# Benchtop robot for hot-melt beads on round parts

**Who needs it**
- Small contract assemblers who glue round housings by hand and get uneven beads. Their own technician sets up and repairs the machine.

**Product**
- A five-axis benchtop gantry dispensing robot with two tilted rotary stations and a heated cartridge head.
- 200 machines a year.

**Work**
- Part: 80 mm diameter, 10 mm high, 38 mm centre hole. A notch 8 x 17 mm, 4 mm deep, lies in its underside, centred at 28.5 mm radius.
- The bead runs round the upper edge, with the needle at 45 degrees to the part's axis.
- Two parts per loading; no tools to load them.

**Performance**
- Working stroke at least 350 mm sideways and front to back, 90 mm vertically.
- 500 mm/s horizontally, 300 mm/s vertically; stations at 60 rpm.
- Payload 10 kg on the table, and 5 kg on the vertical axis when another tool replaces the head.
- Repeatability 0.05 mm.

**Must accept**
- 30 ml Luer-lock cartridges: 26 mm outside, 22.4 mm bore, 34 mm flange.
- Glue at up to 140 C, air at up to 7 bar.
- Mains of 110 or 220 V; rated power 350 W.
- USB sticks and a nine-pin D-sub teach pendant.

**Limits**
- Within 700 x 700 x 700 mm, without plug and hose.
- No more than 50 kg, for two people to lift.

**Safety and service**
- Electrical equipment to IEC 60204-1.
- An emergency stop cuts motors and heater and vents the cartridge. A raised tool must not fall when power goes.
- The head must not burn a hand that brushes it.
- Fuses and cable connections reachable on the bench.
- Indoor use, eight hours a day.

# The design

**What has to move, and within what space**

The brief gives me a 700 mm cube, strokes of 350 mm and two parts that must be presented at 45 degrees. The largest moving load is the table: 10 kg of payload plus about 7.4 kg of table, stations and discs. On the vertical axis it is a 5 kg tool and its slide, about 54 N.

I first compare a bridge that travels over a fixed table with a fixed bridge over a moving table. The travelling bridge would leave the stations' cables at rest. But the table blocks the middle, so it has to be pushed at both posts by two synchronised drives, and the X, Z, heater and air lines all ride along. The moving table needs one drive on its centre line. Its price is depth: the 200 mm plate that carries the table sweeps 600 mm with 400 mm of travel, and at the rear end it hangs 30 mm over the base. A 300 mm table would sweep 700 mm and use up the whole limit, so the table stays shallow and the stations stand side by side, 254 mm apart.

The stations tilt 45 degrees on fixed cheeks. An adjustable tilt would serve other parts, but the brief has one angle, and two screws a side in plain holes leave only about a degree of play.

**Fast enough for a stepper**

A ball screw of 10 mm lead would have to turn at 3000 rpm for 500 mm/s, where a stepper has little torque left. A 20-tooth pulley with 3 mm pitch moves 60 mm a turn, so the motor runs at 500 rpm. There it gives 0.8 N m; on a pitch radius of 9.55 mm that is 84 N. The loaded table accelerates at 84 / 17.4 = 4.8 m/s2 before friction and reaches full speed in about 25 mm. X moves less mass with the same drive.

Z runs at 300 rpm, where 1.0 N m gives 105 N against 54 N of weight. Only Z needs a brake: 1.5 N m, applied by a spring, holds 157 N.

I set each belt to 55 N a strand. When X or Y starts away from the motor's end, the short strand goes slack above about 57 N, less than the running force, so I want that tested for tooth jump. The motors can pull 157 N, so the ramps have to keep to the running force.

Each disc turns one to one with its motor's shaft, held by a hub. Half a kilogram of disc and rotor at 44 mm radius has about 0.0005 kg m2; reaching 60 rpm in 0.1 s takes 0.03 N m, and the motor gives 1.2. The part lies in an 81 mm nest round a 37 mm boss, with a key in its notch. Nothing clamps it. Gravity presses it in with 6.9 m/s2. A nearly empty table could reach 84 / 7.4 = 11 m/s2 and throw it out, so the ramp stays below 4.8 whatever the load, as friction takes its share. That lifts with 3.4 at most, and the part stays seated in normal running, but the front buffers' 750 / 17.4 = 43 m/s2 throw it out. After an emergency stop the table can coast into them, so the disc needs a catch.

**Rails that can be covered**

Glue strings and fingers must stay off rails and belts. A cover with a slot would leak both, so the moving parts reach round closed covers. The Y saddle passes under the cover's skirts with 1.5 mm to spare and rises outside them. On the bridge one MGN12 rail lies on top of the beam and one underneath, and two arms reach round a flat cover. A 5 kg tool at the needle's line hangs 177 mm ahead of the rails: 49 N x 0.177 m = 8.7 N m, or about 87 N on each rail at roughly 100 mm spacing. The table runs on two MGN15 rails 84 mm apart.

Rubber buffers end each travel. Two of 65 N/mm stop the loaded table's 2.2 J in 5.8 mm, with 750 N. That force stands 39 mm above the end block's foot, which two M4 screws hold. The Y cover ties the blocks' tops together, but I want this joint tested.

**Seven bar above molten glue**

On a 22.4 mm bore, 7 bar pushes with 276 N. The cartridge itself has to bear that, but no other plastic should at 140 C. The air cap pushes up on a thumb screw in a swinging arm; the cartridge's flange pushes down on an aluminium sleeve, whose collar stands on a ring. Arm and ring meet in the head bracket, so the force closes inside the head. The bracket bends with 276 N x 46 mm = 12.7 N m. Beside its window, 24 mm of 8 mm plate remains, which gives about 51 MPa; the cap arm has 76 beside its pivot hole. Even at 140 C 6061-T6 yields only above 200, but fatigue from the valve's pulses has to be worked out. The PTFE jacket carries only the heater and its core; jacket and lid keep hands off.

The needle stands 7 mm below the jacket's nose, and two lips of the jacket reach 2 mm past its tip. Raised 100 mm, they clear the stations' cheeks by 4 mm. Deeper beads need a longer needle, so the bracket can also be mounted 20 mm higher; that needle then stands out past the lips, and needs a jacket with longer ones.

**Making 200 a year**

Long pieces with a constant section, such as side members, cross members, bed, beam and posts, are 6063 extrusions, sawn and drilled. Milling is kept to rail seats, locating faces and the motors' seats. A cast base would need patterns and the same milling again. Covers, shell and tray are laser-cut DC01, folded where they need depth, which takes no dedicated tooling. Arms, plates and the head's bracket are milled from 6061, round head parts turned. The table is phenolic laminate, about half the weight of aluminium. Idler holders, belt blocks and clamps are the same on all three linear axes. Guides, motors, belts, chains, drivers and supply are bought.

**Lines, stop circuit and access**

Table, carriage and slide each have a drag chain of 28 mm bend radius, 5.6 times the thickest 5 mm cable. All cables from table and bridge end in coded plugs just inside the rear panel. That panel is the hatch: its own leads have loops, so it comes out while connected. Fuses and valve stand behind it too.

The stop button drops a relay that cuts the drivers, heater, brake and valve; the valve then vents the cartridge. A second contact disables the drivers directly. On the motion board 24 V uses latching VH plugs and logic uses XH, so neither fits the other's socket; brake, valve and both contacts of the stop button have coded plugs instead.

Assembly runs upwards: frame and tray, Y bed, shell, table with stations, left post, beam, right post, beam cover, Z unit, head, Z cover and motor hood. The rear panel goes on last, after the lines are plugged in.

**Check against the brief**

- Size: met; about 614 wide, 631 high, and 633 deep from the stop button to the table's carrier plate at its rear end of travel.
- Mass: not shown; 42 to 47 kg by estimate leaves as little as 3 kg to the 50; to be tested on the scales.
- Stroke: met. The buffers stand 400 mm of travel apart on X and Y; 390 and 387 mm remain short of the home switches. Z has 100 mm.
- Speeds and payloads: the forces above cover them; to be tested loaded.
- Repeatability: to be tested. At 6400 steps a turn one step is 0.009 mm, but belts stretch and there are no encoders, so a lost step shows only at the next homing.
- Part, bead angle and two parts per loading: met; the needle meets the upper edge 90 mm up its 100 mm stroke.
- Cartridge, USB and pendant: met; the 26 mm barrel has a 26.2 mm seat. Glue at 140 C and air at 7 bar: to be tested.
- Mains voltage: met. Power: missed with everything on at once. The 24 V side then takes 13.6 A, or 326 W, and the supply would need 93 percent efficiency to stay within 350 W, more than I can count on. A normal cycle draws less; to be tested. To stay within it, the motion board must turn no disc while X, Y or Z runs, and all drivers but Z's must be set to halve their current at rest: that saves 2 A, and 278 W needs only 80 percent. The 2 A I allow each running driver are an estimate, so the draw at the mains plug has to be measured with X, Y, Z and the heater on.
- Emergency stop and held tool: met by the circuit and the brake as long as the stop relay opens. If it welds, heater and valve stay live, so a second one has to be added in series; to be tested on each machine.
- IEC 60204-1: missed at the stop button, which needs a yellow background; the rest to be tested.
- Safe to brush: missed at the needle's sides; its last 7 mm are bare brass with molten glue inside. To be tested at the ring, the sleeve's mouth and the air cap, which are bare aluminium. In front and behind, the jacket's PTFE lips cover the brass and reach past the tip; the rear one clears the disc's rim by over 1 mm even with the tip on the part. The sides have to stay open for part and disc, and the lips stand 17 mm apart, room enough for a finger. How easily a brushing hand still reaches the brass there must be tried on a cold head; if it can, a sprung sleeve has to close the sides.
- Access: met for the fuses, the plugs of table and bridge, and those on the motion board and the drivers of X and both stations; missed for the plugs on the Y and Z drivers, for the stop and heater relays, and for the connections behind the base's front. Electrics on the floor keep the base low, but under a closed deck every plug on board and drivers would need the floor tray off. So the deck has an opening of 82 x 156 mm on each side of the Y bed, under a lid with four screws. Before a lid or the rear panel comes off, the mains plug is pulled, as mains terminals are near, and the table is pushed to the front. The Y and Z drivers lie under the bed, the relays ahead of the openings, and all still need the tray off, as do the connections of operator's panel and front sockets. Drivers and relays must come out to where a hand reaches them; their new places have to be worked out. The base's front must become a separate piece that unscrews from outside.
- Eight hours a day: to be tested. Guides and bearings have only wipers and shields against dust.

One weakness remains in the wiring: plugs of the same family and size can still be swapped. Among the two-way ones that overloads nothing but gives a wrong function, so the final test tries every input and output. A repair can swap them again, though, and the ready contact on the start socket could close the stop relay unasked, so the start plug must be coded too. The valve on the brake's socket would press out molten glue whenever Z is held, so the plugs for brake, valve and both contacts of the stop button are four-way ones, each coded to fit no socket but its own.

The model doesn't have new places for the Y and Z drivers and the relays yet, nor the separate front, the disc's catch, the second stop relay, the coded start plug and the yellow behind the stop button. These and the trial at the needle hold up its release.

design.py (build123d, millimetres) builds the pieces and their assembly, and ends with product, the parts list, where each made piece names the folder of its shop programs. Its other words: bodies: what moves as one, the first standing still; joins: how the copies of a body hold; joints: a tree, each at 0 in the pose drawn; stops: copies that meet at the end of a range; couples: gears, screws, belts and cables; cables: drawn only; order: each copy with the way it comes from, and how far; show: about six seconds of the product at work; slings: cloth or cord fast to two bodies; carries: the load of its use; yearly: how many are made in a year; spec: the ratings, loads, sizes and flows of such a product; drives: what moves each axis; tools: tool points with their payload. Part 1 of 4:

FILE: design.py
"""Five-axis benchtop dispensing robot: a table (Y) with two tilted rotary stations under a bridge (X, Z) with a heated cartridge head."""

import math
from collections import namedtuple

from build123d import *


UP, DOWN, LEFT, RIGHT, FRONT, BACK = (Vector(v) for v in ((0, 0, 1), (0, 0, -1), (-1, 0, 0), (1, 0, 0), (0, -1, 0), (0, 1, 0)))
SIDES = (-1, 1)

# Stock
THIN, SHEET, STOUT, CHEEK_T, CAP_T = 1.21, 1.52, 1.9, 3.42, 4.76
BEND_R = 1.5
PLATE = 8

# Metric screws: pitch, tap drill, clearance hole, counterbore
THREAD = {3: (0.5, 2.5, 3.4, 6), 4: (0.7, 3.3, 4.5, 8), 5: (0.8, 4.2, 5.5, 9.5), 6: (1, 5, 6.6, 11), 8: (1.25, 6.8, 9, 14), 12: (1, 11, 12.5, 18)}
DOWEL, DOWEL_L, LONG_DOWEL_L, DOWEL_IN = 5, 16, 30, 11
TIGHT, SLIP = DOWEL - 0.02, DOWEL + 0.03
CLINCH = {3: (4.2, 6.3, 1.5), 4: (5.4, 7.9, 2)}  # self-clinching nuts: hole, body, height
WASHER_T = 0.8

# Base
HALF_W, DECK, BOTTOM = 290, 130, 27
REAR = 300  # y of the base's rear face
SHELL_LINE = [(REAR, DECK), (-270, DECK), (-292, 75.5), (-272, 56), (-272, BOTTOM)]  # deck, slope, return, recessed face
RECESS_Y = SHELL_LINE[-1][0]
FLOOR = BOTTOM + SHEET
FEET = [(s * 245, y) for s in SIDES for y in (-248, 265)]
FRAME_X, WEB, FLANGE_W, FLANGE_T, FRAME_FRONT = 278, 10, 46, 6, -268  # side members
CROSS_Y, CROSS_W, CROSS_H, CROSS_FLANGE = (-150, 170), 40, 36, 5  # cross members
CROSS_SCREW_Z, CROSS_DOWEL_Z = (69, 87), 78
TRAY_SCREWS = [(s * 250, y) for s in SIDES for y in (-200, 10, 220)]
SKIRT_SCREW_Y, SKIRT_SCREW_Z = (-220, -30, 160), 39
HATCH_AT, HATCH_SIZE, HATCH_OPENING = [(s * 139, 52) for s in SIDES], (90, 180), (82, 156)  # in the deck, between the saddle's path and the drag chain
HATCH_HOLES = [(a * 35, b * 84) for a in SIDES for b in SIDES]
HATCH_SCREWS = [(x + a, y + b) for x, y in HATCH_AT for a, b in HATCH_HOLES]
TRAY_HALF = HALF_W - SHEET - 0.1
REAR_SCREWS = [(s * (FRAME_X - WEB / 2), z) for s in SIDES for z in (45, 112)]
LOOM_HOLE, LOOM_WAY = (250, 78, 25), 32  # y, z, diameter in the right post; diameter in the side member

# Operator's panel: x across, s up the slope from the deck's edge, so negative on the panel
SLOPE = Plane((0, *SHELL_LINE[1]), x_dir=RIGHT, z_dir=(0, SHELL_LINE[2][1] - DECK, SHELL_LINE[1][0] - SHELL_LINE[2][0]))
OVERLAY_AT, OVERLAY_SIZE, OVERLAY_T = (-133.5, -28.4), (211, 48), 0.5
LCD_AT, LCD_WINDOW, LCD_HEADER = (-193.5, -27.8), (66, 16), (-13, 15.5)
LCD_STAND, LCD_BEZEL = 2.5, (71.3, 24.3, 8)  # backlit 1602 module
KEY_D, KEY_HOLE, KEYS = 10.5, 11.5, [(-132 + 17.2 * i, -16.2 - 13.2 * j) for j in range(3) for i in range(6)]
KEYPAD_AT, KEYPAD_SIZE, KEYPAD_DEPTH = (-133.5, LCD_AT[1]), (208, 49), 14
KEYPAD_POSTS = [(x, LCD_AT[1] + s * 20.4) for x in (-230, -146, -34) for s in SIDES]
KEYPAD_SOCKET = (-146, -27.8)
STOP_AT, START_AT, BUTTON_HOLE = (-260, -28.6), (240.5, -15.5), 16.2
PORT_Z, USB_X, DSUB_X, ROCKER_X = 42, 103, 151, (191, 231)
USB_PITCH, DSUB_PITCH = 30, 25  # panel USB-A socket; DE-9 to IEC 60807-3
PCB, BOARD_CORNER = 1.6, 2

# Belt drive, the same on X, Y and Z: u from motor to idler, v towards the clamp, h off the mounting wall
WALL, MOVER_H = 5, 31
BELT_PITCH, TEETH, BELT_H = 3, 20, (9, 24)  # HTD 3M, 15 wide
PITCH_R = BELT_PITCH * TEETH / (2 * math.pi)
ROOT_R, BACK_R = PITCH_R - 0.38, PITCH_R + 0.85
TOOTH_R, TOOTH_IN = 0.95, 0.26
MOTOR_W, MOTOR_PCD, MOTOR_PILOT, MOTOR_EAR, SHAFT_D, SHAFT_L, SHAFT_FLAT = 57, 47.14, 38.1, 5, 8, 21, 3.5  # NEMA 23
AXIS_MOTOR_L, AXIS_SHAFT_L, BRAKE_L, ROTARY_MOTOR_L, MOTOR_SEAT = 64, 30, 30, 76, MOTOR_PILOT + 0.1
MOTOR_HOLES = [(a * MOTOR_PCD / 2, b * MOTOR_PCD / 2) for a in SIDES for b in SIDES]
HOLDER_T, HOLDER_SLOTS, JACK_H = 6.5, [(7, s * 18) for s in SIDES], 9
HOLDER_LUG, HOLDER_SLACK, HOLDER_TAKE_UP = (13.5, 22.5), 10, 2
BEARING_H = (8, 20)
BLOCK_L, CLAMP_GROOVES, CLAMP_V, BLOCK_V, CLAMP_SCREW_H, CLAMP_SUNK = 28, 7, 3.5, 19.5, (6, 27), 3.5
BLOCK_SCREWS = [(s * 9, 15) for s in SIDES]
SWITCH_V, SWITCH_PITCH, SWITCH_EAR = -18, 19, 2.5
FLAG_SCREWS = [(s * 5, -9) for s in SIDES]
Buffer = namedtuple("Buffer", "d length m stud")
BUFFER, Z_BUFFER = Buffer(20, 15, 6, 6), Buffer(10, 10, 4, 8)

# Miniature guides MGN12 and MGN15: rail width, height, hole pitch, block width, block top, block underside
Guide = namedtuple("Guide", "w h pitch block_w top under")
MGN12, MGN15 = Guide(12, 8, 25, 27, 13, 3), Guide(15, 10, 40, 32, 16, 4)
RAIL_SUNK, RAIL_STOCK = 4.5, 0.5
Block = namedtuple("Block", "guide length along across")
X_BLOCK, Y_BLOCK, Z_BLOCK = Block(MGN12, 34.7, 15, 20), Block(MGN15, 42.1, 20, 25), Block(MGN12, 45.4, 20, 20)

# Y axis
Y0, Y_MID, Y_TRAVEL = -24, 30, 400
BED_Z, BED_HALF, BED_L, BED_SCREW_X, BED_LIP = 96, 74, 528, 64, 3
Y_SEAT, Y_RAIL_X, Y_RAIL_L, Y_RIB, BLOCK_SPREAD = 116, 42, 506, 20, 24
END_T, END_FOOT_HALF, END_SCREW_AT, SPANNER_WAY = 10, 21, (16, 6), 4  # the foot stands between the motor's screws
Y_COVER_HALF, Y_COVER_TOP, Y_COVER_SKIRT, Y_COVER_SCREW = 71.5, 154, 141.5, (41, 135.5)
SADDLE_Z, SADDLE_HALF, SADDLE_L, RISER = Y_SEAT + MGN15.top, 90, BED_L - Y_TRAVEL - 2 * (END_T + BUFFER.length), 14
Y_BUFFERS = [(s * 12.5, SADDLE_Z + PLATE) for s in SIDES]
TOP_PLATE_Z, TOP_PLATE_W = 157, 200
RISER_SCREWS = [(s * (SADDLE_HALF - RISER / 2), y) for s in SIDES for y in (-30, 30)]
RISER_DOWELS = [(s * (SADDLE_HALF - RISER / 2), 0) for s in SIDES]
TABLE_Z, TABLE_T, TABLE_W, TABLE_Y = TOP_PLATE_Z + PLATE, 10, 340, (-93, 67)
TABLE_TOP = TABLE_Z + TABLE_T
TABLE_SCREWS = [(s * 68, y) for s in SIDES for y in (-36, 37)]
TIE_X, TIE_Y, TIE_H = (-57, 43), 57, 12.5

# Drag chains
CHAIN_W, CHAIN_H, CHAIN_R, CHAIN_PITCH, CHAIN_WALL = 30, 20, 28, 25, 1.5
CHAIN_SCREWS = [(8, s * 6) for s in SIDES]  # from the end, and across
Chain = namedtuple("Chain", "w h pitch wall screws fixed_inside")
CHAIN, Z_CHAIN = Chain(CHAIN_W, CHAIN_H, CHAIN_PITCH, CHAIN_WALL, CHAIN_SCREWS, False), Chain(14, 9, 15, 1.2, [(4.5, 0), (14.5, 0)], True)
Y_CHAIN_X, Y_CHAIN_BEND, Y_CHAIN_RUNS = -203, -108, (295, 92)
Z_CHAIN_X, Z_CHAIN_BEND, Z_CHAIN_RUNS = 38.5, 534.5, (23, 82)
X_CHAIN_Y, X_CHAIN_BEND, X_CHAIN_RUNS = 294, -134.5, (124.5, 124.5)
GROMMET_AT, GROMMET_HOLE = (Y_CHAIN_X, 217), 24
DECK_TIE_AT, DECK_TIE_H = (-176, GROMMET_AT[1] - 1.5), 16  # under the deck
TABLE_BRACKET_SCREWS = [(-160, y) for y in (5, 58)]

# Rotary stations, about the middle of their bases
FIXTURE_X, FIXTURE_Y, FIXTURE_W, FIXTURE_L = 127, -9, 78, 110
CHEEK_H, CHEEK_FRONT, TILT_ANGLE = 156, 83, 45
TILT = Plane((0, -32, 102), x_dir=RIGHT, z_dir=(0, -math.cos(math.radians(TILT_ANGLE)), math.sin(math.radians(TILT_ANGLE))))
TILT_T, TILT_SPAN, TILT_SCREW_S = 10, (-31, 77), (-19, 51)
FIXTURE_SCREWS = [(s * 31, y) for s in SIDES for y in (-39, 39)]
FIXTURE_DOWELS = [(0, s * 39) for s in SIDES]
CHEEK_SCREW_Y = (-29, 21)
PLUG_AT, PLUG_SCREW = (24, -15), (10, -15)
DISC_D, DISC_STEP_D, DISC_RIM, BOSS_D = 88, 68, 3.5, 37
DISC_H = dict(under=7, step=13.5, floor=20, key=23, rim=24, boss=27)
KEY_R, KEY_SIZE, LEAD_IN = 28.5, (7, 16), 1.5
TOMMY_HOLE = (235, 16.5, 3.3, 6)  # in the disc's side: angle, height, diameter, depth
DISC_SCREWS = [(29.5, s * 6) for s in SIDES]
DISC_TURN = (138, 8)
HUB_D, HUB_SPIGOT, HUB_SET_H, HUB_SCREW_R, HUB_SUNK = 36, 16, 3, 12.5, 4.4
HUB_SCREWS = [(HUB_SCREW_R * math.cos(math.radians(a)), HUB_SCREW_R * math.sin(math.radians(a))) for a in (0, 120, 240)]
SENSOR_SCREWS, SENSOR_EAR, LEAD_HOLES = [(s * 15, 57) for s in SIDES], 6, [(s * 30, 70) for s in SIDES]
TIE_HOLE = (-19, 64.5, 2.5)

# Bridge
POST_W, POST_Y, POST_TOP, POST_WALL, POST_SKIN = 28, (200, REAR), 481, 6, 3
POST_BOLTS = [(y, z) for y in (220, 280) for z in (50, 108)]
POST_DOWELS = [(250, z) for z in (50, 108)]
POST_PORTS = [(POST_W / 2 + 1.5, y) for y in (POST_Y[0] + 7, POST_Y[1] - 7)]
BEAM_Y, BEAM_Z, LEDGE_Z, BEAM_BAND = (244, 274), (365, 455), 435, 12
BEAM_GUARD = (214.5, 353.5)  # the lip that keeps fingers off the belt
BEAM_PORTS = [(y, z) for y in (251.5, 266.5) for z in (371, 449)]
BEAM_DOWELS = [(sum(BEAM_Y) / 2, z) for z in (371, 449)]
X0, X_TRAVEL, X_RAIL_Y, X_RAIL_L = 5, 400, 259, 505
X_COVER_Y, X_COVER_Z, X_COVER_SCREW_Z = 197, (353.5, 466.5), 441
X_COVER_SCREW_X = [169 * (k - 1.5) for k in range(4)]
STRIP_Y, STRIP_LIP = (222, 278), 8.5
STRIP_SCREWS = [(FRAME_X - 8, y) for y in (236, 264)]
CHAIN_TRAY_X, CHAIN_TRAY_SCREWS = (-276, 208), [(x, 385) for x in (-250, -105, 40, 185)]
ARM_T, ARM_HALF, ARM_Y = 10, 42, (194, 275)
UPPER_ARM_Z, LOWER_ARM_Z = BEAM_Z[1] + MGN12.top, BEAM_Z[0] - MGN12.top - ARM_T
UPPER_ARM_SCREWS = [(x, UPPER_ARM_Z + ARM_T / 2) for x in (-38, -14, 14, 38)]
ARM_DOWELS = [(s * 26, UPPER_ARM_Z + ARM_T / 2) for s in SIDES]
LOWER_ARM_SCREWS = [(x, LOWER_ARM_Z + ARM_T / 2) for x in (-32, -16, 16, 32)]
DRIVE_Y = BEAM_Y[0] - MOVER_H
DRIVE_SCREWS = [(s * 24, DRIVE_Y - PLATE / 2) for s in SIDES]
X_BUFFER = (210.5, 372)
CARRIAGE_BRACKET_X, CARRIAGE_BRACKET_SCREWS = (-34, 2), [(x, UPPER_ARM_Z + ARM_T / 2) for x in (-24, -6)]

# Z axis, about the carriage's middle
Z_TRAVEL, Z_LIFT = 105, 100  # between the buffers; the working stroke, under the home switch
Z_FACE_Y, Z_PLATE_Z, Z_PLATE_HALF = ARM_Y[0] - PLATE, (341, 628), 46.7
Z_RAIL_X, Z_RAIL_Z, Z_RAIL_L, Z_BLOCK_Z = 27, 471, 158, 417
Z_RIB = MOVER_H - MGN12.top
SLIDE_Y, SLIDE_HALF, SLIDE_Z, SLIDE_WINDOW = Z_FACE_Y - MOVER_H, 42, (305, 474), (25, 360, 428)
SLIDE_WIDE = 45  # half its width inside the cover
TOOL_HOLES = [(s * 36, z) for s in SIDES for z in (318, 348)]
GUARD_HALF, GUARD_Z, GUARD_SCREWS = 26.5, (390, 436), [(s * 8, ARM_Y[0] - PLATE / 2) for s in SIDES]
Z_CLAMP_Z, Z_JACK_Z = 456, 344
DOG_L, DOG_X, DOG_SCREW_X, BUFFER_X, BUFFER_H = 20, (-45, -34), -38, -40.5, 10
LOOP_CLIP, LOOM_Z = (24, 343), 498  # x, z on the slide; where the lines cross the top strip
Z_COVER_HALF, Z_COVER_Y, Z_COVER_Z, Z_COVER_R, Z_NOTCH = 48, 135, (362, 630.5), 22, (47, 420)
Z_COVER_SCREW_Z, CHAIN_NOTCH_TOP = (380, 521, 623), 618
HOOD_Y, HOOD_Z = (184, 289), 513

# Head
NECK_W, NECK_Z, NECK_HOLE_X, NECK_ROW = 32, (280, 310), 11, 20  # the tool flange
BRACKET_Y, BRACKET_HALF, BRACKET_TOP, BRACKET_CORNER, BRACKET_WINDOW = 124, 32, 411, 10, (40, 364, 390)
BRIDGE_SCREWS = [(-26.5, 396), (26.5, 396), (13, 404)]
CAP_ARM_W, CAP_ARM_Z, PIVOT_D, PIVOT_L = 14, 401, 8, 10  # ISO 7379 shoulder screw
PIVOT_Y = BRACKET_Y - PLATE - CAP_ARM_W / 2 - 0.1
HEAD_Y, JACKET_D, JACKET_BORE, NOSE_D = 82, 57, 46, 30
RING_D, RING_Z, RING_SLIT, RING_EAR = 63, (335, 357), (16, 20), 26
JACKET_Z = dict(lip=235, tip=244, cone=258, seat=256, floor=260, top=RING_Z[0] - 0.5, lid=380)
LIP_SLOT = (-7, 10)  # y from the needle; the disc's rim passes in front of the rear lip
SLEEVE_D, SLEEVE_BORE, COLLAR_D, MOUTH_D = 51, 43, 53.5, 29.5
SLEEVE_Z = dict(foot=320, collar=RING_Z[1] + 2, ceiling=369, deck=376, mouth=386)
RING_SCREWS, RING_DOWELS, RING_CLAMP = [(-12, 351), (1, 351)], [(-12, 340.5), (11, 351)], (118, 341)
AIR_R, AIR_TURN, AIR_BUSH = 34.5, 33, 7  # where the air tube comes up, left of the rear
JUNCTION_AT, JUNCTION_W, JUNCTION_Z, JUNCTION_SCREW_Z = (-59, HEAD_Y), 28, (333, 369), (340, 358)
SOCKET_AT, SOCKET_Z, SUPPLY_LEAD_Z, HEATER_LEAD_Z = (-56, HEAD_Y), 345, 357, 278
JACKET_SCREW_Z, LID_SCREW_Z, SLEEVE_SCREW_ANGLES = 327, 365, (25, 155)
CORE_D, CORE_FOOT_D, CORE_SHOULDER, CORE_TOP, PROBE_Z, PROBE_ANGLES = 34, 38, 284, 366, 265, (160, 200)
BARREL_D, BARREL_BORE, BARREL_Z = 26, 22.4, (277, SLEEVE_Z["mouth"])  # 30 ml cartridge with a Luer lock nose
NEEDLE_Z, CAP_TOP, CAP_PORT_Z, KNOB_Z = 237, 398, 392.5, (417, 428)

# Electrics on the tray and the rear panel
BOARD_AT, BOARD_SIZE, BOARD_POST = (140, 25), (150, 100), 8
BOARD_HOLES = [(a * 70, b * 45) for a in SIDES for b in SIDES]
SOCKET_WORDS = {2: "Two", 3: "Three", 4: "Four"}
AXES = ("X", "Y", "Z", "R1", "R2")
SOCKETS = {  # on the motion board: x, y, turn, ways
    **{f"{axis} drive": (-40 + 20 * k, 42, 0, 4) for k, axis in enumerate(AXES)},
    **{f"{axis} home": (67, 30 - 15 * k, 90, 3) for k, axis in enumerate(AXES)},
    "keypad": (-40, -42, 0, 4), "USB": (-18, -42, 0, 4), "pendant": (6, -42, 0, 4), "teach": (28, -42, 0, 2), "start": (48, -42, 0, 2),
    **{name: (-68, y, 90, ways) for name, y, ways in (("supply", 26, 3), ("brake", 6, 4), ("stop", -10, 2), ("valve", -28, 4))},
    "ready": (46, 16, 90, 2), "mushroom": (46, 0, 90, 4), "relay": (48, -22, 90, 4)}
# 24 V is on JST VH and logic on JST XH, so that neither's plug fits the other's socket; the supply, live during a stop, alone has three ways, the middle one empty
# Brake, valve and both contacts of the stop button have coded headers, each with its key in another way, so that each plug fits only its own
POWER_SOCKETS, CODED_SOCKETS = ("supply", "stop"), ("brake", "valve", "relay", "mushroom")
POWER_PITCH, POWER_HOLE = 3.96, 1.7  # JST VH
DRIVERS = {"X": (110, 146, 0), "Y": (-20, 146, 0), "Z": (-20, 50, 180), "R1": (-150, 146, 0), "R2": (-150, 50, 180)}
DRIVER_PITCH, DRIVER_PLUGS = 109, dict(signal=-30, power=8, motor=32)
SUPPLY_AT, SUPPLY_HOLES = (-158, -147), [(a * 25, b * 75) for a in SIDES for b in SIDES]
RELAY_AT, BLOCK_AT, SSR_AT, VALVE_AT = (-55, -85), (-125, 245), (120, -85), (170, 212)
RELAY_PITCH, BLOCK_PITCH, SSR_PITCH, VALVE_PITCH, UNIT_EAR = 60, 104, 47.5, 66, 3
PLUGS = ("R2 motor", "R1 motor", "R2 home", "R1 home", "heater", "Z motor", "X motor", "brake", "Z home", "X home")  # on the plug strip, from the left
PLUG_STRIP_AT, PLUG_STRIP_PITCH, PLUG_PITCH = (146, 243), 156, 14.5
TRAY_EARTH, PANEL_EARTH, SHELL_EARTH = [(-222, 205), (-200, -12)], (-188, 48), (-235, 100)  # studs: x, y; x, z; y, z
REAR_Z, INLET_X, FAN_X, CONTROLLER_X, REGULATOR_X = 78, -225, -130, -55, 235
INLET_PITCH, FAN_HOLES, REGULATOR_HOLES = 40, [(a * 25, b * 25) for a in SIDES for b in SIDES], [(s * 15.5, 0) for s in SIDES]
REGULATOR_PORTS = [(0, 0, 20), (0, 28, 22), (0, -26, 12)]  # knob, gauge, inlet: x, z, diameter

# name, motor plane and its carrier, belt span, clamp plane and its carrier, home switch, flag's lead, jack screw (kind, length, its head's u)
Drive = namedtuple("Drive", "name wall carrier span clamp mover switch flag jack")
TABLE, CARRIAGE, HERE = Pos(0, Y0, 0), Pos(X0, 0, 0), Pos(0, 0, 0)
Y_DRIVE = Drive("Y", Plane((0, 263, BED_Z + WALL), FRONT, UP), HERE, 462, Plane((0, 2, BED_Z + WALL), FRONT, UP), TABLE, 52, 18, ("Hex", 16, 31))
X_DRIVE = Drive("X", Plane((243, BEAM_Y[0], 404), LEFT, FRONT), HERE, 486, Plane((0, BEAM_Y[0], 404), LEFT, FRONT), CARRIAGE, 43, 0, ("Cap", 25, 41))
Z_DRIVE = Drive("Z", Plane((0, Z_FACE_Y, 597.5), DOWN, FRONT), CARRIAGE, 217.5, Plane((0, Z_FACE_Y, Z_CLAMP_Z), DOWN, FRONT), CARRIAGE, 34, 5, ("Cap", 20, 36))
DRIVES = (Y_DRIVE, X_DRIVE, Z_DRIVE)


# ---------------------------------------------------------------- modelling tools

def shape(points):
    """A face in XY from corners (x, y) or (x, y, radius)."""
    corners, stops = [Vector(*p[:2]) for p in points], []
    for k, p in enumerate(points):
        here = corners[k]
        a, b = (corners[k - 1] - here).normalized(), (corners[(k + 1) % len(points)] - here).normalized()
        if len(p) == 2 or not p[2]:
            stops.append([here])
            continue
        half = math.acos(a.dot(b)) / 2
        stops.append([here + a * p[2] / math.tan(half), here + (a + b).normalized() * (p[2] / math.sin(half) - p[2]), here + b * p[2] / math.tan(half)])
    edges = []
    for this, following in zip(stops, stops[1:] + stops[:1]):
        if len(this) == 3:
            edges.append(Edge.make_three_point_arc(*this))
        if (this[-1] - following[0]).length > 1e-6:
            edges.append(Edge.make_line(this[-1], following[0]))
    return Face(Wire(edges))


def rect(x0, x1, y0, y1, r=0):
    return shape([(x0, y0, r), (x1, y0, r), (x1, y1, r), (x0, y1, r)])


def window(at, size, r=0):
    return rect(at[0] - size[0] / 2, at[0] + size[0] / 2, at[1] - size[1] / 2, at[1] + size[1] / 2, r)


def disc(d, x=0, y=0):
    return Face(Wire.make_circle(d / 2, Plane((x, y, 0))))


def hexagon(across_flats):
    r = across_flats / math.sqrt(3)
    return shape([(r * math.cos(k * math.pi / 3), r * math.sin(k * math.pi / 3)) for k in range(6)])


def symmetric(half):
    """Corners of the right half, followed by their mirror images."""
    return half + [(-p[0], *p[1:]) for p in reversed(half)]


def beside(line, distance):
    """An open polyline moved to its left."""
    points = [Vector(*p[:2]) for p in line]
    normals = [UP.cross((b - a).normalized()) for a, b in zip(points, points[1:])]
    mitres = [normals[0], *((a + b) / (1 + a.dot(b)) for a, b in zip(normals, normals[1:])), normals[-1]]
    return [((p + m * distance).X, (p + m * distance).Y) for p, m in zip(points, mitres)]


def bent(line, t):
    """Section of a bent sheet that lies to the left of the line; a corner's third number is its inside radius."""
    near, far = [line[0]], beside(line, t)
    for k in range(1, len(line) - 1):
        a, b, c = (Vector(*p[:2]) for p in line[k - 1:k + 2])
        r, turns_left = line[k][2] if len(line[k]) > 2 else BEND_R, (b - a).cross(c - b).Z > 0
        near.append((b.X, b.Y, r + t * turns_left))
        far[k] = (*far[k], r + t * (not turns_left))
    return shape(near + [line[-1]] + far[::-1])


def pad(faces, low, high, plane=Plane.XY, mode=Mode.ADD):
    """Extrudes sketches between two heights over a plane."""
    faces = faces if isinstance(faces, list) else [faces]
    extrude([plane.offset(low) * f for f in faces], high - low, dir=plane.z_dir, mode=mode)


def cut(faces, low, high, plane=Plane.XY):
    pad(faces, low, high, plane, Mode.SUBTRACT)


def pad_x(faces, x0, x1, mode=Mode.ADD):
    """Sketches in (y, z), from x0 to x1."""
    pad(faces, x0, x1, Plane.YZ, mode)


def pad_y(faces, y0, y1, mode=Mode.ADD):
    """Sketches in (x, z), from y0 to y1."""
    pad(faces, -y1, -y0, Plane.XZ, mode)


def cut_x(faces, x0, x1):
    pad_x(faces, x0, x1, Mode.SUBTRACT)


def cut_y(faces, y0, y1):
    pad_y(faces, y0, y1, Mode.SUBTRACT)


def turned(profile, mode=Mode.ADD):
    """Revolves corners (diameter, z) or (diameter, z, radius) about Z."""
    revolve(Plane.XZ * shape([(p[0] / 2, *p[1:]) for p in profile]), Axis.Z, mode=mode)


def side_flanges(face, half, ends, blank, t):
    """Folds both sides of a sheet away from its outer face: bends between the two ends, flanges drawn as (along, outward)."""
    flat, (a, b) = half - BEND_R - t, ends
    cut([rect(s * flat, s * (half + 1), a - t, b + t) for s in SIDES], -t, 0, face)
    across, along = Plane(face.origin, face.x_dir, -face.y_dir), Plane(face.origin, face.y_dir, face.x_dir)
    pad([bent([(half, -BEND_R - t), (half, 0), (flat, 0)], t), bent([(-flat, 0), (-half, 0), (-half, -BEND_R - t)], t)], -b, -a, across)
    pad(blank, half - t, half, along)
    pad(blank, -half, t - half, along)


Bore = namedtuple("Bore", "at way d depth through thread thread_depth counterbore countersink reamed")
BORES = []  # the holes of the piece being built, which its machine programs read


def drill(points, way, d, depth, through=True, thread=0, thread_depth=0, counterbore=None, countersink=0, reamed=False):
    """Holes that enter at the points from the given way; a blind one ends in the drill's point."""
    profile = [(thread, 0), (thread, -thread_depth)] if thread else []
    if counterbore:
        profile = [(counterbore[0], 0), (counterbore[0], -counterbore[1])]
    if countersink:
        profile = [(countersink, 0), (thread or d, ((thread or d) - countersink) / 2)] + profile[1:]
    if not thread or thread_depth < depth:
        top = profile[-1][1] if profile else 0
        profile += [(d, top)] * (not profile or profile[-1][0] != d) + [(d, -depth)]
    profile = [(0, 0), *profile, (0, -depth - (0 if through else 0.3 * d))]
    tool = Solid.revolve(Plane.XZ * shape([(p[0] / 2, p[1]) for p in profile]), 360, Axis.Z)
    add([seat(p, way) * tool for p in points], mode=Mode.SUBTRACT)
    BORES.extend(Bore(Vector(p), way, d, depth, through, thread, thread_depth, counterbore, countersink, reamed) for p in points)


def clear(points, way, m, depth):
    drill(points, way, THREAD[m][2], depth)


def tap(points, way, m, depth, through=False):
    drill(points, way, THREAD[m][1], depth if through else depth + 2.5 * THREAD[m][0], through, m, depth)


def counterbore(points, way, m, depth, sunk):
    drill(points, way, THREAD[m][2], depth, counterbore=(THREAD[m][3], sunk))


def countersink(points, way, m, depth):
    drill(points, way, THREAD[m][2], depth, countersink=2.24 * m)


def ream(points, way, d, depth, through=True):
    drill(points, way, d, depth, through, countersink=d + 0.8, reamed=True)


def seat(point, way):
    return Plane(point, z_dir=way).location


def at_z(points, z):
    return [Vector(x, y, z) for x, y in points]


def at_y(points, y):
    return [Vector(x, y, z) for x, z in points]


def at_x(points, x):
    return [Vector(x, y, z) for y, z in points]


def on(plane, points, h=0):
    return [plane.from_local_coords((a, b, h)) for a, b in points]


def moved(points, dx, dy=0):
    return [(x + dx, y + dy) for x, y in points]


def pair(centre, pitch):
    return [(centre[0] + s * pitch / 2, centre[1]) for s in SIDES]


def polar(r, angle):
    return Vector(r * math.cos(math.radians(angle)), r * math.sin(math.radians(angle)), 0)


def rail_holes(guide, length):
    count = int((length - 12) // guide.pitch) + 1
    return [guide.pitch * (k - (count - 1) / 2) for k in range(count)]


def block_holes(block):
    return [(a * block.along / 2, b * block.across / 2) for a in SIDES for b in SIDES]


def switch_holes(drive):
    return pair((drive.switch, SWITCH_V), SWITCH_PITCH)


def clinch_holes(points, m=3):
    return [disc(CLINCH[m][0], *p) for p in points]


def wall_holes(drive, depth=WALL):
    """The seats of motor, idler holder and home switch in an axis's mounting wall."""
    way = drive.wall.z_dir
    cut(disc(MOTOR_SEAT), -WALL, 0, drive.wall)
    tap(on(drive.wall, MOTOR_HOLES), way, 4, WALL, True)
    tap(on(drive.wall, moved(HOLDER_SLOTS, drive.span)), way, 4, depth, True)
    tap(on(drive.wall, switch_holes(drive)), way, 3, depth, True)
    drill(on(drive.wall, [(drive.switch, SWITCH_V)]), way, 6, depth)


def mover_holes(drive):
    """The seats of belt block and flag in the plate that an axis moves."""
    way = drive.clamp.z_dir
    counterbore(on(drive.clamp, BLOCK_SCREWS, MOVER_H + PLATE), way, 4, PLATE, 4.4)
    tap(on(drive.clamp, moved(FLAG_SCREWS, drive.flag), MOVER_H + PLATE), way, 3, PLATE, True)


BED_ENDS = (Y_MID - BED_L / 2, Y_MID + BED_L / 2)
Y_RAIL_SCREWS = [(s * Y_RAIL_X, Y_MID + y) for s in SIDES for y in rail_holes(MGN15, Y_RAIL_L)]
X_RAIL_SCREWS = [(x, X_RAIL_Y) for x in rail_holes(MGN12, X_RAIL_L)]
Z_RAIL_SCREWS = [(s * Z_RAIL_X, Z_RAIL_Z + z) for s in SIDES for z in rail_holes(MGN12, Z_RAIL_L)]
Y_BLOCK_SCREWS = [(s * Y_RAIL_X + b, t * BLOCK_SPREAD + a) for s in SIDES for t in SIDES for a, b in block_holes(Y_BLOCK)]
X_BLOCK_SCREWS = [(s * BLOCK_SPREAD + a, X_RAIL_Y + b) for s in SIDES for a, b in block_holes(X_BLOCK)]
Z_BLOCK_SCREWS = [(s * Z_RAIL_X + b, Z_BLOCK_Z + a) for s in SIDES for a, b in block_holes(Z_BLOCK)]
BED_SCREWS = [(s * BED_SCREW_X, y) for s in SIDES for y in CROSS_Y]
BED_DOWELS = [(0, y) for y in CROSS_Y]
END_SCREWS = [(s * END_SCREW_AT[0], Y_MID + t * (BED_L / 2 - END_SCREW_AT[1])) for s in SIDES for t in SIDES]
CROSS_SCREWS = [(y, z) for y in CROSS_Y for z in CROSS_SCREW_Z]
CROSS_DOWELS = [(y, CROSS_DOWEL_Z) for y in CROSS_Y]
DOG_SCREWS = [(DOG_SCREW_X, Z_CLAMP_Z + s * 5) for s in SIDES]
NECK_DOWELS = pair((0, sum(NECK_Z) / 2), 2 * NECK_HOLE_X)
NECK_SCREWS = moved(NECK_DOWELS, 0, -NECK_ROW / 2) + moved(NECK_DOWELS, 0, NECK_ROW / 2)
Y_CHAIN_FIXED = [(Y_CHAIN_X + b, Y_CHAIN_BEND + Y_CHAIN_RUNS[0] - a) for a, b in CHAIN_SCREWS]
Y_CHAIN_MOVING = [(Y_CHAIN_X + b, Y_CHAIN_BEND + Y_CHAIN_RUNS[1] - a - Y0) for a, b in CHAIN_SCREWS]
X_CHAIN_FIXED = [(X_CHAIN_BEND + X_CHAIN_RUNS[0] - a, X_CHAIN_Y + b) for a, b in CHAIN_SCREWS]
X_CHAIN_MOVING = [(X_CHAIN_BEND + X_CHAIN_RUNS[1] - a - X0, X_CHAIN_Y + b) for a, b in CHAIN_SCREWS]
Z_CHAIN_FIXED, Z_CHAIN_MOVING = ([(Z_CHAIN_X, Z_CHAIN_BEND - run + a) for a, _ in Z_CHAIN.screws] for run in Z_CHAIN_RUNS)
Y_CHAIN_SHELF, X_CHAIN_SHELF = DECK + 2 * CHAIN_R, BEAM_Z[0] + 2 * CHAIN_R
DRIVER_SCREWS = [p for x, y, _ in DRIVERS.values() for p in pair((x, y), DRIVER_PITCH)]
UNIT_SCREWS = pair(RELAY_AT, RELAY_PITCH) + pair(BLOCK_AT, BLOCK_PITCH) + pair(SSR_AT, SSR_PITCH) + pair(VALVE_AT, VALVE_PITCH) + pair(PLUG_STRIP_AT, PLUG_STRIP_PITCH)
CHEEK_SCREWS = [(y, PLATE / 2) for y in CHEEK_SCREW_Y] + [(p.Y, p.Z) for p in on(TILT, [(0, s) for s in TILT_SCREW_S], -TILT_T / 2)]
HEAD = Pos(0, HEAD_Y, 0)
AIR_AT = polar(AIR_R, 90 + AIR_TURN) + BACK * HEAD_Y


# ---------------------------------------------------------------- base

def side_member(side):
    """Extruded angle, mitred at the front to clear the operator's panel."""
    outer, top, rear = side * FRAME_X, DECK - SHEET, REAR - SHEET
    with BuildPart() as part:
        pad_y(side_section(side), FRAME_FRONT, rear)
        cut_x(shape([(FRAME_FRONT, FLOOR), (FRAME_FRONT + top - FLOOR, top), (FRAME_FRONT, top)]), -HALF_W, HALF_W)
        clear(at_x(CROSS_SCREWS, outer), RIGHT * side, 6, WEB)
        tap(at_x(POST_BOLTS, outer), RIGHT * side, 8, WEB, True)
        ream(at_x(POST_DOWELS, outer), RIGHT * side, TIGHT, WEB)
        ream(at_x(CROSS_DOWELS, outer - side * WEB), LEFT * side, SLIP, WEB)
        tap(at_z([p for p in FEET if p[0] * side > 0], FLOOR), DOWN, 6, FLANGE_T, True)
        tap(at_z([p for p in TRAY_SCREWS if p[0] * side > 0], FLOOR), DOWN, 4, FLANGE_T, True)
        tap(at_y([p for p in REAR_SCREWS if p[0] * side > 0], rear), BACK, 4, 10)
        if side > 0:
            drill(at_x([LOOM_HOLE[:2]], outer), RIGHT, LOOM_WAY, WEB)
    return part.part


def side_section(side):
    corners = [(0, FLOOR), (0, DECK - SHEET), (WEB, DECK - SHEET), (WEB, FLOOR + FLANGE_T, 3), (FLANGE_W, FLOOR + FLANGE_T), (FLANGE_W, FLOOR)]
    return shape([(side * (FRAME_X - p[0]), *p[1:]) for p in corners])


def make_left_side_member():
    return side_member(-1)


def make_right_side_member():
    return side_member(1)


def cross_section():
    low = BED_Z - CROSS_H
    return shape(symmetric([(CROSS_W / 2, low), (CROSS_W / 2, low + CROSS_FLANGE), (WEB / 2, low + CROSS_FLANGE, 2),
                            (WEB / 2, BED_Z - CROSS_FLANGE, 2), (CROSS_W / 2, BED_Z - CROSS_FLANGE), (CROSS_W / 2, BED_Z)]))


def make_cross_member():
    """Extruded I-section that carries the Y bed; its milled ends and its dowels set the bed square to the bridge."""
    with BuildPart() as part:
        pad_x(cross_section(), WEB - FRAME_X, FRAME_X - WEB)
        tap(at_z([(s * BED_SCREW_X, 0) for s in SIDES], BED_Z), UP, 6, 13)
        ream([(0, 0, BED_Z)], UP, TIGHT, DOWEL_IN + 1, False)
        for s in SIDES:
            tap(at_x([(0, z) for z in CROSS_SCREW_Z], s * (FRAME_X - WEB)), RIGHT * s, 6, 17)
            ream([(s * (FRAME_X - WEB), 0, CROSS_DOWEL_Z)], RIGHT * s, TIGHT, DOWEL_IN + 1, False)
    return part.part


def make_base_shell():
    """Deck, sloping panel, recessed face and both skirts from one blank, notched round the posts."""
    fold, notch, knee = -BEND_R - SHEET, POST_Y[0] - 0.5, SHELL_LINE[1][0] + 5
    nose = [(y, z - DECK) for y, z in beside(SHELL_LINE, SHEET + 0.5)]
    under = fold - SHEET
    brow = nose[1][0] + (nose[2][0] - nose[1][0]) * (under - nose[1][1]) / (nose[2][1] - nose[1][1])
    with BuildPart() as part:
        pad_x(bent(SHELL_LINE, SHEET), -HALF_W, HALF_W)
        skirt = shape([(notch, fold), (knee, fold), (knee, under), (brow, under), (*nose[2], 2), nose[3], nose[4], (notch, BOTTOM - DECK)])
        side_flanges(Plane.XY.offset(DECK), HALF_W, (knee, notch), skirt, SHEET)
        cut([rect(s * (FRAME_X - 0.5), s * HALF_W, notch, REAR) for s in SIDES], DECK - SHEET, DECK)
        cut([rect(-61, 61, BED_ENDS[0] - 0.5, BED_ENDS[1] + 0.5, 2), disc(GROMMET_HOLE, *GROMMET_AT), *clinch_holes(Y_CHAIN_FIXED + HATCH_SCREWS),
             *(window(p, HATCH_OPENING, 5) for p in HATCH_AT)], DECK - SHEET, DECK)
        cut([window(LCD_AT, LCD_WINDOW, 1), *(disc(KEY_HOLE, *p) for p in KEYS), disc(BUTTON_HOLE, *STOP_AT), disc(BUTTON_HOLE, *START_AT),
             *(disc(4.2, *p) for p in KEYPAD_POSTS)], -SHEET, 0, SLOPE)
        ports = [window((USB_X, PORT_Z), (15.5, 11.5), 0.8), Pos(DSUB_X, PORT_Z) * dsub_outline(1), *(window((x, PORT_Z), (19.3, 13)) for x in ROCKER_X)]
        cut_y(ports + [disc(3.4, *p) for p in pair((USB_X, PORT_Z), USB_PITCH)] + [disc(3.2, *p) for p in pair((DSUB_X, PORT_Z), DSUB_PITCH)], RECESS_Y, RECESS_Y + SHEET)
        for s in SIDES:
            cut_x([disc(4.5, y, SKIRT_SCREW_Z) for y in SKIRT_SCREW_Y], s * HALF_W - 2, s * HALF_W + 2)
        cut_x(disc(4, *SHELL_EARTH), -HALF_W, SHEET - HALF_W)
    return part.part


def make_deck_hatch():
    """Lid over an opening in the deck, through which a hand reaches the plugs beside the Y bed."""
    with BuildPart() as part:
        pad(window((0, 0), HATCH_SIZE, 3), 0, SHEET)
        cut([disc(3.4, *p) for p in HATCH_HOLES], 0, SHEET)
    return part.part


def make_bottom_tray():
    """Floor of the base, with the electrics on it and air inlets at the front."""
    ends, notch = (-245, 185), POST_Y[0] - 0.5
    with BuildPart() as part:
        pad(shape(symmetric([(FRAME_X + 6, RECESS_Y + SHEET + 0.3, 2), (FRAME_X + 6, ends[0] - SHEET), (TRAY_HALF, ends[0] - SHEET), (TRAY_HALF, ends[1] + SHEET),
                             (FRAME_X + 6, ends[1] + SHEET), (FRAME_X + 6, notch, 2), (FRAME_X - 0.5, notch), (FRAME_X - 0.5, REAR - SHEET - 0.3, 2)])), BOTTOM, FLOOR)
        flange = shape([(-ends[1], -BEND_R - SHEET), (-ends[0], -BEND_R - SHEET), (-ends[0], -20, 2), (-ends[1], -20, 2)])
        side_flanges(Plane((0, 0, BOTTOM), RIGHT, DOWN), TRAY_HALF, (-ends[1], -ends[0]), flange, SHEET)
        for s in SIDES:
            cut_x(clinch_holes([(y, SKIRT_SCREW_Z) for y in SKIRT_SCREW_Y], 4), s * TRAY_HALF - 2, s * TRAY_HALF + 2)
        cut([*(disc(6.6, *p) for p in FEET), *(disc(4.5, *p) for p in TRAY_SCREWS + moved(SUPPLY_HOLES, *SUPPLY_AT)), *(disc(4, *p) for p in TRAY_EARTH),
             *clinch_holes(moved(BOARD_HOLES, *BOARD_AT) + DRIVER_SCREWS + UNIT_SCREWS), *(window((10 * k, -205), (4, 60), 2) for k in range(-8, 9))], BOTTOM, FLOOR)
    return part.part


def make_rear_panel():
    """The service hatch: fuses, plug strip and valve stand right behind it. It carries mains inlet, fan, temperature controller and air regulator."""
    with BuildPart() as part:
        pad_y(rect(0.5 - FRAME_X, FRAME_X - 0.5, BOTTOM, DECK - SHEET - 0.3, 1), REAR - SHEET, REAR)
        grille = [window((FAN_X + 6.5 * k, REAR_Z), (4, 2 * math.sqrt(28 ** 2 - (6.5 * k) ** 2)), 2) for k in range(-3, 4)]
        screws = REAR_SCREWS + moved(FAN_HOLES, FAN_X, REAR_Z) + moved(REGULATOR_HOLES, REGULATOR_X, REAR_Z)
        cut_y([*grille, window((INLET_X, REAR_Z), (28.5, 32.5), 1), window((CONTROLLER_X, REAR_Z), (45, 22.2)),
               *(disc(d + 1, REGULATOR_X + x, REAR_Z + z) for x, z, d in REGULATOR_PORTS), *(disc(4.5, *p) for p in screws)], REAR - SHEET, REAR)
        cut_y([*clinch_holes(pair((INLET_X, REAR_Z), INLET_PITCH)), disc(4, *PANEL_EARTH)], REAR - SHEET, REAR)
    return part.part


def make_overlay():
    with BuildPart() as part:
        pad(window(OVERLAY_AT, OVERLAY_SIZE, 3), 0, OVERLAY_T)
        cut([window(LCD_AT, LCD_WINDOW, 1), *(disc(KEY_HOLE, *p) for p in KEYS)], 0, OVERLAY_T)
    return part.part


def circuit_board(size, holes, posts=()):
    with BuildPart() as part:
        pad(window((0, 0), size, BOARD_CORNER), 0, PCB)
        cut([disc(3.2, *p) for p in holes] + [disc(POWER_HOLE, *p) for p in posts], 0, PCB)
    return part.part


def make_keypad_board():
    return circuit_board(KEYPAD_SIZE, moved(KEYPAD_POSTS, -KEYPAD_AT[0], -KEYPAD_AT[1]))


def make_motion_board():
    posts = [Vector(x, y) + polar(POWER_PITCH * (k - (ways - 1) / 2), turn) for x, y, turn, ways in map(SOCKETS.get, POWER_SOCKETS) for k in range(ways)]
    return circuit_board(BOARD_SIZE, BOARD_HOLES, [(p.X, p.Y) for p in posts])


# ---------------------------------------------------------------- belt drive, shared by X, Y and Z

def make_idler_holder():
    """Slides under two screws, far enough inward for the belt to pass the flanges; the jack screw pulls its lug to tension the belt."""
    (root, end), slot = HOLDER_LUG, THREAD[4][2]
    with BuildPart() as part:
        pad(shape([(-9, -9, 3), (-1, -9, 5), (-1, -24, 3), (end, -24, 3), (end, 24, 3), (-1, 24, 3), (-1, 9, 5), (-9, 9, 3)]), 0, HOLDER_T)
        pad(rect(root, end, -7, 7, 1), HOLDER_T, JACK_H + 4.5)
        cut([rect(u - HOLDER_TAKE_UP - slot / 2, u + HOLDER_SLACK + slot / 2, v - slot / 2, v + slot / 2, slot / 2) for u, v in HOLDER_SLOTS], 0, HOLDER_T)
        ream([(0, 0, HOLDER_T)], UP, 6, HOLDER_T)
        tap([(end, 0, JACK_H)], RIGHT, 4, end - root, True)
    return part.part


PIN = dict(press=6.03, collar=6.9, journal=4.99, groove=4, clip=BEARING_H[1] + 5.05, top=27.5)  # 685 bearings slide on the journal, 5 g6; DIN 6799 clip
PIN_GROOVE = (PIN["clip"], PIN["clip"] + 0.8)
PIN_SECTION = [(0, 0.5), (5.2, 0.5), (PIN["press"], 1.2), (PIN["press"], HOLDER_T), (PIN["collar"], HOLDER_T), (PIN["collar"], BEARING_H[0]), (PIN["journal"], BEARING_H[0]),
               (PIN["journal"], PIN_GROOVE[0]), (PIN["groove"], PIN_GROOVE[0]), (PIN["groove"], PIN_GROOVE[1]), (PIN["journal"], PIN_GROOVE[1]),
               (PIN["journal"], PIN["top"] - 0.5), (4, PIN["top"]), (0, PIN["top"])]


def make_idler_pin():
    """Pressed into the holder up to its collar."""
    with BuildPart() as part:
        turned(PIN_SECTION)
    return part.part


def make_belt_block():
    """Hangs under the moving plate, against the belt's back."""
    with BuildPart() as part:
        pad_y(rect(-BLOCK_L / 2, BLOCK_L / 2, 2, MOVER_H, 1), BACK_R, BLOCK_V)
        counterbore(at_y([(0, h) for h in CLAMP_SCREW_H], BLOCK_V), BACK, 3, BLOCK_V - BACK_R, CLAMP_SUNK)
        tap(at_z(BLOCK_SCREWS, MOVER_H), UP, 4, 8)
    return part.part


def make_belt_clamp():
    """Grooved to the belt's pitch; at the ends of the travel it is still 8 mm from the wheels, more than the buffers give."""
    half, last = BELT_PITCH * CLAMP_GROOVES / 2 + 0.5, CLAMP_GROOVES // 2
    with BuildPart() as part:
        pad_y(rect(-half, half, 2.5, MOVER_H - 0.5, 1), CLAMP_V, ROOT_R)
        cut_y([rect(BELT_PITCH * k - TOOTH_R, BELT_PITCH * k + TOOTH_R, 0, MOVER_H) for k in range(-last, last + 1)], ROOT_R - 1.3, ROOT_R)
        tap(at_y([(0, h) for h in CLAMP_SCREW_H], CLAMP_V), FRONT, 3, ROOT_R - CLAMP_V, True)
    return part.part


def make_flag():
    """Its blade runs through the home switch's slot."""
    blade = SWITCH_V - THIN / 2
    with BuildPart() as part:
        pad_x(bent([(-4, MOVER_H), (blade, MOVER_H), (blade, 15)], THIN), -10, 10)
        cut([disc(3.4, *p) for p in FLAG_SCREWS], MOVER_H - THIN, MOVER_H)
    return part.part


# ---------------------------------------------------------------- Y axis

def bed_section(stock=0):
    """Two hollow ribs under the rails; the right one has the shoulder that the master rail lies against. The deck rests on the two lips."""
    top, inner, outer, datum, seat_z = BED_Z + WALL, Y_RAIL_X - Y_RIB / 2, Y_RAIL_X + Y_RIB / 2, Y_RAIL_X - MGN15.w / 2 + stock, Y_SEAT + stock
    side = [(BED_HALF, BED_Z), (BED_HALF, DECK - SHEET), (BED_HALF - BED_LIP, DECK - SHEET), (BED_HALF - BED_LIP, top, 1.5), (outer, top, 2), (outer, seat_z)]
    outline = shape([*side, (datum, seat_z), (datum, Y_SEAT + 1.5), (inner, Y_SEAT + 1.5), (inner, top, 2), (-inner, top, 2), (-inner, seat_z), *symmetric(side)[len(side):]])
    return Face(outline.outer_wire(), [window((s * Y_RAIL_X, BED_Z + 9), (12, 10), 1.5).outer_wire() for s in SIDES])


def make_y_bed():
    """Extruded, with milled rail seats."""
    with BuildPart() as part:
        pad_y(bed_section(), *BED_ENDS)
        wall_holes(Y_DRIVE)
        tap(at_z(Y_RAIL_SCREWS, Y_SEAT), UP, 3, 6, True)
        clear(at_z(BED_SCREWS, BED_Z + WALL), UP, 6, WALL)
        ream(at_z(BED_DOWELS, BED_Z + WALL), UP, SLIP, WALL)
        countersink(at_z(END_SCREWS, BED_Z), DOWN, 4, WALL)
    return part.part


def make_end_block():
    """Carries the Y cover, two buffers and, at the front, the jack screw, which a spanner reaches from above; its outer face is y = 0."""
    foot, top = BED_Z + WALL, Y_COVER_TOP - THIN - 2
    with BuildPart() as part:
        pad_y(shape(symmetric([(END_FOOT_HALF, foot), (END_FOOT_HALF, 123, 4), (55, 123, 2), (55, top, 2)])), 0, END_T)
        tap(at_y(pair((0, Y_COVER_SCREW[1]), 2 * Y_COVER_SCREW[0]), 0), FRONT, 4, END_T, True)
        cut_y(shape(symmetric([(12, foot), (12, 117, 7), (34, 139, 7), (34, top)])), 0, SPANNER_WAY)
        tap(at_y(Y_BUFFERS, SPANNER_WAY), FRONT, BUFFER.m, END_T - SPANNER_WAY, True)
        clear([(0, SPANNER_WAY, foot + JACK_H)], FRONT, 4, END_T - SPANNER_WAY)
        tap(at_z(pair((0, END_SCREW_AT[1]), 2 * END_SCREW_AT[0]), foot), DOWN, 4, 9)
    return part.part

def make_y_cover():
    """The saddle passes under its skirts."""
    front, rear, fold = BED_ENDS[0] - THIN, BED_ENDS[1] + THIN, BEND_R + THIN
    ends = (front + fold + THIN, rear - fold - THIN)
    with BuildPart() as part:
        pad_x(bent([(rear, DECK + 0.5), (rear, Y_COVER_TOP), (front, Y_COVER_TOP), (front, DECK + 0.5)], THIN), -Y_COVER_HALF, Y_COVER_HALF)
        side_flanges(Plane.XY.offset(Y_COVER_TOP), Y_COVER_HALF, ends, rect(*ends, Y_COVER_SKIRT - Y_COVER_TOP, -fold), THIN)
        cut_y([disc(4.5, *p) for p in pair((0, Y_COVER_SCREW[1]), 2 * Y_COVER_SCREW[0])], front, rear)
    return part.part


def make_saddle():
    """Reaches round the Y cover to the top plate; a rib at each end meets the buffers."""
    deck, end, rib = SADDLE_Z + PLATE, SADDLE_L / 2, Y_BUFFERS[1][0] + BUFFER.d / 2 + 1
    with BuildPart() as part:
        pad(window((0, 0), (2 * SADDLE_HALF, SADDLE_L), 2), SADDLE_Z, TOP_PLATE_Z)
        cut(window((0, 0), (2 * (SADDLE_HALF - RISER), SADDLE_L)), deck, TOP_PLATE_Z)
        pad([rect(-rib, rib, s * end, s * (end - PLATE)) for s in SIDES], deck, deck + BUFFER.d / 2)
        counterbore(at_z(Y_BLOCK_SCREWS, deck), UP, 3, PLATE, 3.5)
        mover_holes(Y_DRIVE)
        tap(at_z(RISER_SCREWS, TOP_PLATE_Z), UP, 5, 11)
        ream(at_z(RISER_DOWELS, TOP_PLATE_Z), UP, TIGHT, DOWEL_IN + 1, False)
    return part.part


def make_top_plate():
    with BuildPart() as part:
        pad(window((0, 0), (TOP_PLATE_W, TOP_PLATE_W), 2), TOP_PLATE_Z, TABLE_Z)
        counterbore(at_z(RISER_SCREWS, TABLE_Z), UP, 5, PLATE, 5.4)
        ream(at_z(RISER_DOWELS, TABLE_Z), UP, SLIP, PLATE)
        tap(at_z(TABLE_SCREWS, TABLE_Z), UP, 5, PLATE, True)
    return part.part


def make_table():
    with BuildPart() as part:
        pad(rect(-TABLE_W / 2, TABLE_W / 2, *TABLE_Y, 2), TABLE_Z, TABLE_TOP)
        countersink(at_z(TABLE_SCREWS, TABLE_TOP), UP, 5, TABLE_T)
        for s in SIDES:
            tap(at_z(moved(FIXTURE_SCREWS, s * FIXTURE_X, FIXTURE_Y), TABLE_TOP), UP, 4, TABLE_T, True)
            ream(at_z(moved(FIXTURE_DOWELS, s * FIXTURE_X, FIXTURE_Y), TABLE_TOP), UP, SLIP, TABLE_T)
        tap(at_z(TABLE_BRACKET_SCREWS, TABLE_TOP), UP, 4, TABLE_T, True)
    return part.part


def make_table_bracket():
    """Steps up from under the table's rear left corner to the drag chain's moving end."""
    outer, step, shelf, under = Y_CHAIN_X - CHAIN_W / 2, -TABLE_W / 2 - 6.5, Y_CHAIN_SHELF - STOUT, TABLE_Z - STOUT
    with BuildPart() as part:
        pad_y(bent([(outer, shelf), (step, shelf), (step, under), (-148, under)], STOUT), Y_CHAIN_MOVING[0][1] - 8, TABLE_Y[1])
        cut([disc(4.5, *p) for p in TABLE_BRACKET_SCREWS], under, TABLE_Z)
        cut(clinch_holes(Y_CHAIN_MOVING), shelf, Y_CHAIN_SHELF)
    return part.part


# ---------------------------------------------------------------- rotary stations

def make_fixture_base():
    with BuildPart() as part:
        pad(window((0, 0), (FIXTURE_W, FIXTURE_L)), 0, PLATE)
        countersink(at_z(FIXTURE_SCREWS, PLATE), UP, 4, PLATE)
        ream(at_z(FIXTURE_DOWELS, PLATE), UP, TIGHT, PLATE)
        tap(at_z([PLUG_SCREW], PLATE), UP, 3, PLATE, True)
        for s in SIDES:
            tap(at_x(CHEEK_SCREWS[:2], s * FIXTURE_W / 2), RIGHT * s, 4, 8)
    return part.part


def make_cheek():
    half, run = FIXTURE_L / 2, (CHEEK_H - CHEEK_FRONT) / math.tan(math.radians(TILT_ANGLE))
    with BuildPart() as part:
        pad_x(shape([(-half, 0, 1), (half, 0, 1), (half, CHEEK_H, 2), (run - half, CHEEK_H, 2), (-half, CHEEK_FRONT, 2)]), -CHEEK_T / 2, CHEEK_T / 2)
        cut_x([disc(4.5, *p) for p in CHEEK_SCREWS[2:]], -CHEEK_T, CHEEK_T)
        clear(at_x(CHEEK_SCREWS[:2], CHEEK_T / 2), RIGHT, 4, CHEEK_T)
    return part.part


def make_tilt_plate():
    """The disc's axis is Z; the motor hangs underneath."""
    half, (low, high) = FIXTURE_W / 2, TILT_SPAN
    with BuildPart() as part:
        pad(shape(symmetric([(half - 6, low), (half, low + 6), (half, high)])), -TILT_T, 0)
        cut(disc(MOTOR_SEAT), -TILT_T, 0)
        tap(at_z(MOTOR_HOLES, 0), UP, 4, TILT_T, True)
        tap(at_z(SENSOR_SCREWS, 0), UP, 3, TILT_T, True)
        clear(at_z(LEAD_HOLES, 0), UP, 4, TILT_T)
        drill(at_z([TIE_HOLE[:2]], 0), UP, TIE_HOLE[2], TILT_T)
        for s in SIDES:
            tap(at_x([(y, -TILT_T / 2) for y in TILT_SCREW_S], s * half), RIGHT * s, 4, 8)
    return part.part


DISC_SEAT = SHAFT_L - TILT_T
HUB_Z, HUB_BORE, HUB_FIT = dict(boss=-4, top=DISC_SEAT - 0.5), SHAFT_D + 0.02, HUB_SPIGOT - 0.03
HUB_SECTION = [(HUB_BORE, HUB_Z["boss"] + 0.5), (HUB_BORE + 1, HUB_Z["boss"]), (HUB_D - 1, HUB_Z["boss"]), (HUB_D, HUB_Z["boss"] + 0.5),
               (HUB_D, DISC_H["under"]), (HUB_FIT, DISC_H["under"]), (HUB_FIT, HUB_Z["top"] - 0.5), (HUB_FIT - 1, HUB_Z["top"]), (HUB_BORE, HUB_Z["top"])]


def make_hub():
    """Set screw on the shaft's flat; its spigot centres the disc."""
    with BuildPart() as part:
        turned(HUB_SECTION)
        counterbore(at_z(HUB_SCREWS, HUB_Z["boss"]), DOWN, 3, DISC_H["under"] - HUB_Z["boss"], HUB_SUNK)
        drill([(-HUB_D / 2, 0, HUB_SET_H)], LEFT, THREAD[4][1], HUB_D / 2 - 2, thread=4, thread_depth=HUB_D / 2 - 2)
    return part.part


NEST_D = DISC_D - 2 * DISC_RIM
DISC_SECTION = [(HUB_SPIGOT + 1, DISC_H["under"]), (DISC_STEP_D, DISC_H["under"]), (DISC_STEP_D, DISC_H["step"]), (DISC_D - 1, DISC_H["step"]), (DISC_D, DISC_H["step"] + 0.5),
                (DISC_D, DISC_H["rim"]), (NEST_D + 2 * LEAD_IN, DISC_H["rim"]), (NEST_D, DISC_H["rim"] - LEAD_IN), (NEST_D, DISC_H["floor"]),
                (BOSS_D, DISC_H["floor"]), (BOSS_D, DISC_H["boss"] - LEAD_IN), (BOSS_D - 2 * LEAD_IN, DISC_H["boss"]),
                (0, DISC_H["boss"]), (0, DISC_SEAT), (HUB_SPIGOT, DISC_SEAT), (HUB_SPIGOT, DISC_H["under"] + 0.5)]


def make_disc():
    """Nest for the workpiece: rim and boss with lead-ins, and a driving key. The floor of its pocket stands on the shaft's tip, which sets its height."""
    h, (angle, high, d, deep) = DISC_H, TOMMY_HOLE
    with BuildPart() as part:
        turned(DISC_SECTION)
        pad(window((-KEY_R, 0), KEY_SIZE, 2), h["floor"], h["key"])
        counterbore(at_z(DISC_SCREWS, h["floor"]), UP, 3, h["floor"] - h["under"], 3)
        tap(at_z(HUB_SCREWS, h["under"]), DOWN, 3, 8)
        drill([polar(DISC_D / 2, angle) + UP * high], polar(1, angle), d, deep, False)
    return part.part


def make_disc_flag():
    """Passes through the home switch once a turn."""
    with BuildPart() as part:
        pad(shape([(24.5, -11, 2), (34, -11, 2), (42, -4, 2), (42, 4, 2), (34, 11, 2), (24.5, 11, 2)]), DISC_H["under"] - STOUT, DISC_H["under"])
        tap(at_z(DISC_SCREWS, DISC_H["under"]), UP, 3, STOUT, True)
    return part.part
